**Background**

Builders of vacuum systems need to turn a DN 100 line through a right angle between chamber, valve and pump. They need a 90° elbow with an ISO-K clamp flange on each end. It carries air, nitrogen and argon indoors, in rough and high vacuum. It is a mid-priced catalogue fitting: cost matters, but a leak costs the user more than the fitting does.

**Goals**

- Pass at least 220 l/s of room-temperature air in molecular flow, port to port, entrance included.
- Serve down to 1e-7 mbar after a bake at 150 °C, with fluoroelastomer seals.
- Leak less than 1e-9 mbar l/s of helium, with no trapped volume open to the vacuum.
- Let a gloved hand wipe the inside from both ends.

**Constraints**

- Volume: 1,000 a year.
- Position: each sealing face stands 133 mm from the crossing of the port axes, within 2 mm, to suit the existing pipe layout. The faces stand at 90° within 0.5°.
- Ports to ISO 1609, ISO-K 100: 130 mm across and 12 mm thick; centering recess 102.2 mm across and 4.5 mm deep; claw track in the back from 115 to 125 mm across and 2 mm deep.
- Some ports are bolted. There a loose collar, 165 mm outside, passes over the rim and is caught by a ring of 3 mm wire, 133 mm outside, centred 4.5 mm behind the sealing face.
- Clamps need 25 mm of free room behind each flange.
- Pressure: 1 bar from outside, with a margin of 3 against collapse; 1.5 bar gauge from inside during purging, when the installer backs the O-rings.
- Pipe supports carry the weight and movement of the line.
- Mass: at most 2.5 kg, so that one hand can hold the elbow while the other sets the clamps.
- The installer supplies the centering rings, O-rings and clamps.

---

## What the line asks of the elbow

The ports are fixed by the standard and their positions by the pipe layout. What is left is how to join two flanges by a leak-tight passage that is wide, light and open to a hand.

Three loads count:

- **Vacuum:** 1 bar from outside tries to collapse the wall.
- **Purge:** 1.5 bar from inside. On an O-ring circle of about 110 mm it parts each joint with 0.15 × π/4 × 110² = 1.4 kN.
- **Bake:** 150 °C, which is mild for bare steel. The installer's seals set that limit.

## How wide the bore must be

In molecular flow a tube passes about 12 d³/l in l/s, with d and l in cm. The path on the axes is 2 × 133 = 266 mm, and I add two thirds of a bore for the corner. The entrance passes 11.6 l/s per cm² and acts in series.

| Tube, mm | Bore, mm | Tube and corner | With entrance |
|---|---|---|---|
| 88.9 x 2 | 84.9 | 228 l/s | 169 l/s |
| 101.6 x 1.5 | 98.6 | 347 l/s | 249 l/s |

The smaller tube misses the 220 l/s. The 4 inch tube comes out above it, and it still fits behind the 102.2 mm recess. For so short a tube, though, this simple sum runs nearly a tenth high, which leaves only a few per cent in hand.

## Turning the corner within 133 mm

| Layout | For | Against |
|---|---|---|
| Swept bend | smooth flow, no weld at the corner | a usual radius of 1.5 diameters is 152 mm, more than the 133 available; a radius of one diameter fits, but needs forming tools or a bought bend |
| Block, bored from two sides | no welds | a 198 x 198 x 130 mm block weighs about 40 kg, nearly all of it cut away |
| Two mitres with a middle segment | gentler corner | one more piece and one more long weld |
| One 45° mitre | two equal legs, no forming die | a sharp corner, and a weld of about 390 mm in the vacuum wall |

I choose the single mitre. At 1,000 a year a forming die is hard to pay back. The price is a sharper turn for dense gas and higher stress at the corner, so the wall must be checked there.

## A wall that stands at the mitre too

I take 1.5 mm of 304L. It welds well, needs no coating in these gases and is easily cleaned for vacuum.

- **Collapse:** a long round tube buckles at 2E/(1−ν²) × (t/D)³ = 2 × 193,000/0.91 × (1.5/100.1)³ = 1.4 MPa, or 14 bar.
- **Purge, plain tube:** 0.15 × 50/1.5 = 5 MPa.
- **Purge, mitre:** the usual piping rule for a single mitre multiplies this by (t + 1.25√(rt))/t = (1.5 + 10.8)/1.5 = 8.2, which gives 41 MPa. I rate the elbow at 2.1 bar, where this becomes 57 MPa. 304L yields at about 170 MPa cold and 130 MPa at 150 °C.

A 1 mm wall would buckle near 4 bar, which leaves little for a shell that isn't quite round. A 3 mm wall would bring the elbow to about 2.8 kg, over the limit.

## Joining tube to flange without a virtual leak

A weld round the outside would be easy to reach, but the gap between tube and flange would then open into the vacuum and bleed gas for days. So I weld from inside the bore and leave the gap open to the air.

The flange gets a socket in its back, 102.0 mm across and 5.5 mm deep. The tube enters with 0.2 mm of clearance all round and bottoms on the floor. Between this floor and the centering recess, 12 − 4.5 − 5.5 = 2.0 mm of metal is left. This land has the tube's own bore of 98.6 mm. It is close to the 1.5 mm wall in thickness, so both edges melt together without filler. The seam lies 6.5 mm behind the sealing face, within easy reach of a torch.

The socket's inside corner has a 0.2 mm radius for the turning tool. It ends where the outside of a centred tube begins, so the tube can seat.

## Grooves for claws and for a bolted collar

The claw track is cut to the standard's size. Its outer lip, 2.5 mm thick, keeps the claws from slipping off. The wire ring is 133 − 2 × 3 = 127 mm inside, so a half-round groove with its root at 127 mm holds it half sunk. About 4.5 mm of metal remains between this groove and the claw track.

The rim and the mouths of recess and socket have 0.5 mm chamfers; the claw track's edges have 0.3 mm. The bore's edge at the recess has 0.3 mm too, because a hand passes it when wiping.

## Leg length and room for clamps

Each leg measures 133 − 12 + 5.5 = 126.5 mm on its axis, 75.7 mm on the short side and 177.3 mm on the long side. Both legs are the same piece.

From the back of a flange to the other leg is 121 − 50.8 = 70 mm. If the other port wears a 165 mm collar, 121 − 82.5 = 38 mm stays free in front of its rim. I put no gusset in the crotch, as the purge stress doesn't call for it; the collapse test must bear this out.

## Materials and processes

| Piece | Count | Material | Process | What it asks of the shape |
|---|---|---|---|---|
| Tube leg | 2 | stainless steel 304L | blank laser-cut from 1.5 mm sheet, rolled, seam welded; mitre milled | one wall thickness; square end as the stop for milling |
| Flange | 2 | stainless steel 304L | turned from hollow bar in two chuckings; claw track milled | tool radii in corners; face and recess cut in one chucking |

Our shop stocks no 4 inch tube, hence the rolled legs. A maker who has it would saw it and save two seams. The lengthwise seam lies 30° from the short side. With two equal legs, the seams then reach the mitre about 50 mm apart and never cross in one spot.

The claw track is milled because our lathe has no face-grooving tool. The sealing face is turned to Ra 0.8 µm with concentric marks, so that no scratch leads across the O-ring.

Nothing is bought in but sheet and bar.

## Order of assembly

1. Deburr and degrease the four pieces.
2. Hold the legs mitre to mitre in a 90° fixture, tack, purge with argon and weld through the whole wall. With no flanges on yet, the torch has room in the crotch.
3. Push a flange onto each leg until it bottoms, square it and tack it.
4. Weld each flange from inside.
5. Blend the seams and satin finish the legs, keeping off the turned faces. Passivate and wash.
6. Test with helium, cap and bag.

## Check against the brief

| Target | Verdict |
|---|---|
| 220 l/s | not yet shown; about 249 l/s by a sum that runs high, so a Monte Carlo calculation of the drawn bore is due before release |
| 1e-7 mbar after a 150 °C bake | to be tested; I aim for 1e-8 mbar, and the O-rings set the limit |
| Helium leak under 1e-9 mbar l/s | to be tested on every elbow |
| No trapped volume | to be tested; the sockets vent to the air, but the roots of the mitre and the lengthwise seams must be inspected |
| Wiping by hand | to be tested; 98.6 mm clear bore, each leg open from its port, but a tight fit for a large gloved hand, and the far corner lies 184 mm in |
| 133 mm within 2 mm | to be tested; 133 mm as designed, before weld shrinkage |
| 90° within 0.5° | to be tested; this is 1.1 mm across a rim |
| ISO-K 100 port sizes | met as drawn: 130 x 12 mm, recess 102.2 x 4.5 mm, claw track 115 to 125 mm and 2 mm deep; to be measured after welding |
| Collar and wire ring | met; groove root 127 mm, 4.5 mm behind the face |
| 25 mm behind each flange | met, 38 mm at the tightest |
| Collapse margin of 3 | to be tested on the rolled, mitred shell; a long round tube has about 14 |
| 1.5 bar inside | met by calculation, 41 MPa at the mitre against a hot yield of 130 MPa; flange flatness under tightened claws to be tested |
| 2.5 kg | met, about 1.8 kg: two legs of 0.47 kg and two flanges of 0.45 kg |
| Mid-priced | not costed; pieces, welding and leak test must be priced at 1,000 a year before release |

The weak spots stay open. Five welds lie in the vacuum wall, two of them only because the legs are rolled. The thin shells must be pulled round by fixture and socket before welding. The sealing faces are finished before the flange welds, so they may warp and need a skim. The model has no stock for this yet: trial welds must show how much to add to the face and the recess floor. Wet halogens would call for another alloy.

design.py (build123d, millimetres) builds the pieces and their assembly, and ends with product, the parts list, where each made piece names the folder of its shop programs. Its other words: joins: how the copies of a body hold; order: each copy with the way it comes from, and how far; part_of: the larger machine; yearly: how many are made in a year; spec: the ratings, loads, sizes and flows of such a product.

FILE: design.py
"""ISO-K 100 mitred 90 degree vacuum elbow: two tube legs and two clamp flanges, TIG welded."""
from math import hypot, isclose, radians, sin

from build123d import *


AXIS_TO_FACE = 133
MITRE = 45

# Vacuum tube
TUBE_D = 101.6  # 4 inch; not a stock tube here, so it is rolled from sheet and its seam welded flush
WALL = 1.5
BORE = TUBE_D - 2 * WALL
SEAM_ANGLE = 30  # from the short side, so that the legs' seams don't meet at the mitre

# Clamp flange ISO-K 100, to ISO 1609
FLANGE_D, FLANGE_T = 130, 12
RECESS_D, RECESS_DEPTH = 102.2, 4.5  # takes the lip of an ISO 100 centering ring
CLAW_INNER_D, CLAW_OUTER_D, CLAW_DEPTH = 115, 125, 2  # groove in the back for ISO-K claw clamps
WIRE_D, WIRE_DEPTH, WIRE_AT = 3, 1.5, 4.5  # half-round groove in the rim for the retaining ring of an ISO-F collar
SOCKET_D, SOCKET_DEPTH = TUBE_D + 0.4, 5.5  # takes the tube's square end
CHAMFER = 0.5  # rim, and the mouths of recess and socket
CLAW_CHAMFER = 0.3
BORE_CHAMFER = 0.3  # a hand passes this edge to wipe the bore
CORNER_R = 0.2  # at the floors of recess and socket; the tube's edge clears it

LEG_LENGTH = AXIS_TO_FACE - FLANGE_T + SOCKET_DEPTH  # on the tube's axis

LEAN = 8.85
CORNER_HEIGHT = TUBE_D / 2 * hypot(1, sin(radians(LEAN)))

MATERIAL = "stainless steel 304L"


def circles(part, z, *diameters):
    """The round edges of these diameters at height z."""
    level = part.edges().filter_by(GeomType.CIRCLE).filter_by_position(Axis.Z, z - 0.01, z + 0.01)
    return [edge for edge in level if any(isclose(2 * edge.radius, d) for d in diameters)]


def make_flange():
    """The sealing face lies on z = 0 and looks up; the tube enters from below."""
    with BuildPart() as flange:
        with BuildSketch():
            Circle(FLANGE_D / 2)
        extrude(amount=-FLANGE_T)
        # Bore and centering recess
        CounterBoreHole(BORE / 2, RECESS_D / 2, RECESS_DEPTH)
        # Tube socket; the land left between it and the recess is fused to the tube's end
        back = Plane.XY.offset(-FLANGE_T)
        with BuildSketch(back):
            Circle(SOCKET_D / 2)
        extrude(amount=SOCKET_DEPTH, mode=Mode.SUBTRACT)
        # Claw groove
        with BuildSketch(back):
            Circle(CLAW_OUTER_D / 2)
            Circle(CLAW_INNER_D / 2, mode=Mode.SUBTRACT)
        extrude(amount=CLAW_DEPTH, mode=Mode.SUBTRACT)
        # Retaining ring groove
        with BuildSketch(Plane.XZ):
            with Locations((FLANGE_D / 2 - WIRE_DEPTH + WIRE_D / 2, -WIRE_AT)):
                Circle(WIRE_D / 2)
        revolve(axis=Axis.Z, mode=Mode.SUBTRACT)
        # Edges and inside corners
        chamfer(circles(flange, 0, FLANGE_D, RECESS_D), CHAMFER)
        chamfer(circles(flange, -FLANGE_T, FLANGE_D, SOCKET_D), CHAMFER)
        chamfer(circles(flange, -FLANGE_T, CLAW_INNER_D, CLAW_OUTER_D), CLAW_CHAMFER)
        chamfer(circles(flange, -RECESS_DEPTH, BORE), BORE_CHAMFER)
        fillet(circles(flange, -RECESS_DEPTH, RECESS_D), CORNER_R)
        fillet(circles(flange, SOCKET_DEPTH - FLANGE_T, SOCKET_D), CORNER_R)
    return flange.part


def make_tube_leg():
    """The mitre passes through the origin; the square end is up, the short side toward +x."""
    with BuildPart() as leg:
        with BuildSketch(Plane.XY.offset(LEG_LENGTH)):
            Circle(TUBE_D / 2)
            Circle(BORE / 2, mode=Mode.SUBTRACT)
        extrude(amount=-LEG_LENGTH - TUBE_D)
        split(bisect_by=Plane.XY.rotated((0, -MITRE, 0)))
    return leg.part


# Both legs start where their axes cross: the first runs to the front, the second to the left.
CORNER = Pos(0, 0, CORNER_HEIGHT) * Location((0, 0, 0), (-1, 1, 0), LEAN)
FRONT, LEFT = (0, -1, 0), (-1, 0, 0)
LEGS = [CORNER * Plane((0, 0, 0), x_dir=LEFT, z_dir=FRONT).location,
        CORNER * Plane((0, 0, 0), x_dir=FRONT, z_dir=LEFT).location]
PORTS = [place * Pos(0, 0, AXIS_TO_FACE) for place in LEGS]
OUTWARD = [place.z_axis.direction for place in LEGS]
THROATS = [(place * Pos(0, 0, LEG_LENGTH)).position for place in LEGS]

if __name__ == "__main__":
    tube_leg, flange = make_tube_leg(), make_flange()
    assembly = Compound(children=[
        *[place * tube_leg for place in LEGS],  # Tube leg
        *[place * flange for place in PORTS],  # Flange
    ])

WELDMENT = ["Tube leg-1", "Tube leg-2", "Flange-1", "Flange-2"]
RATED_BAR = 2.1  # with an outer ring round each O-ring

product = {
    "name": "ISO-K 100 mitred 90 degree vacuum elbow",
    "yearly": 1000,
    "part_of": "vacuum line",
    "pieces": {
        "Tube leg": {"folder": "tube_leg", "material": MATERIAL, "finish": "matt stainless steel"},
        "Flange": {"folder": "flange", "material": MATERIAL, "finish": "bright stainless steel"},
    },
    "joins": [
        ["Tube leg-1", "Tube leg-2", "weld"],  # TIG through the whole wall, argon purged; the blended seam is drawn sharp
        ["Flange-1", "Tube leg-1", "weld"],  # TIG from the bore only, so that the socket vents to the air
        ["Flange-2", "Tube leg-2", "weld"],  # likewise; both beads are drawn flush with the bore
    ],
    "order": [
        {"put": ["Tube leg-1"]},
        {"put": ["Tube leg-2"], "from": OUTWARD[1], "travel": 120},
        {"put": ["Flange-1"], "from": OUTWARD[0], "travel": 30},
        {"put": ["Flange-2"], "from": OUTWARD[1], "travel": 30},
    ],
    "spec": {
        "mates": [["Flange-1", "ISO-K100 flange", PORTS[0].position, OUTWARD[0]],
                  ["Flange-2", "ISO-K100 flange", PORTS[1].position, OUTWARD[1]]],
        "vacuum": WELDMENT,
        "wetted": WELDMENT,
        "meets": ["air", "N2", "Ar"],
        "mbar": 1e-8,  # after baking; the installer's O-rings set this limit
        "bar": RATED_BAR,
        "bake_c": 150,
        "range_c": [-20, 150],
        "grams": 1830,
        "loads": [{"in": "Tube leg-1", "bar": RATED_BAR}, {"in": "Tube leg-2", "bar": RATED_BAR}],
        "flows": [{"of": "nitrogen", "bar": RATED_BAR, "in": THROATS[0], "out": THROATS[1], "bore": 98}],
    },
}
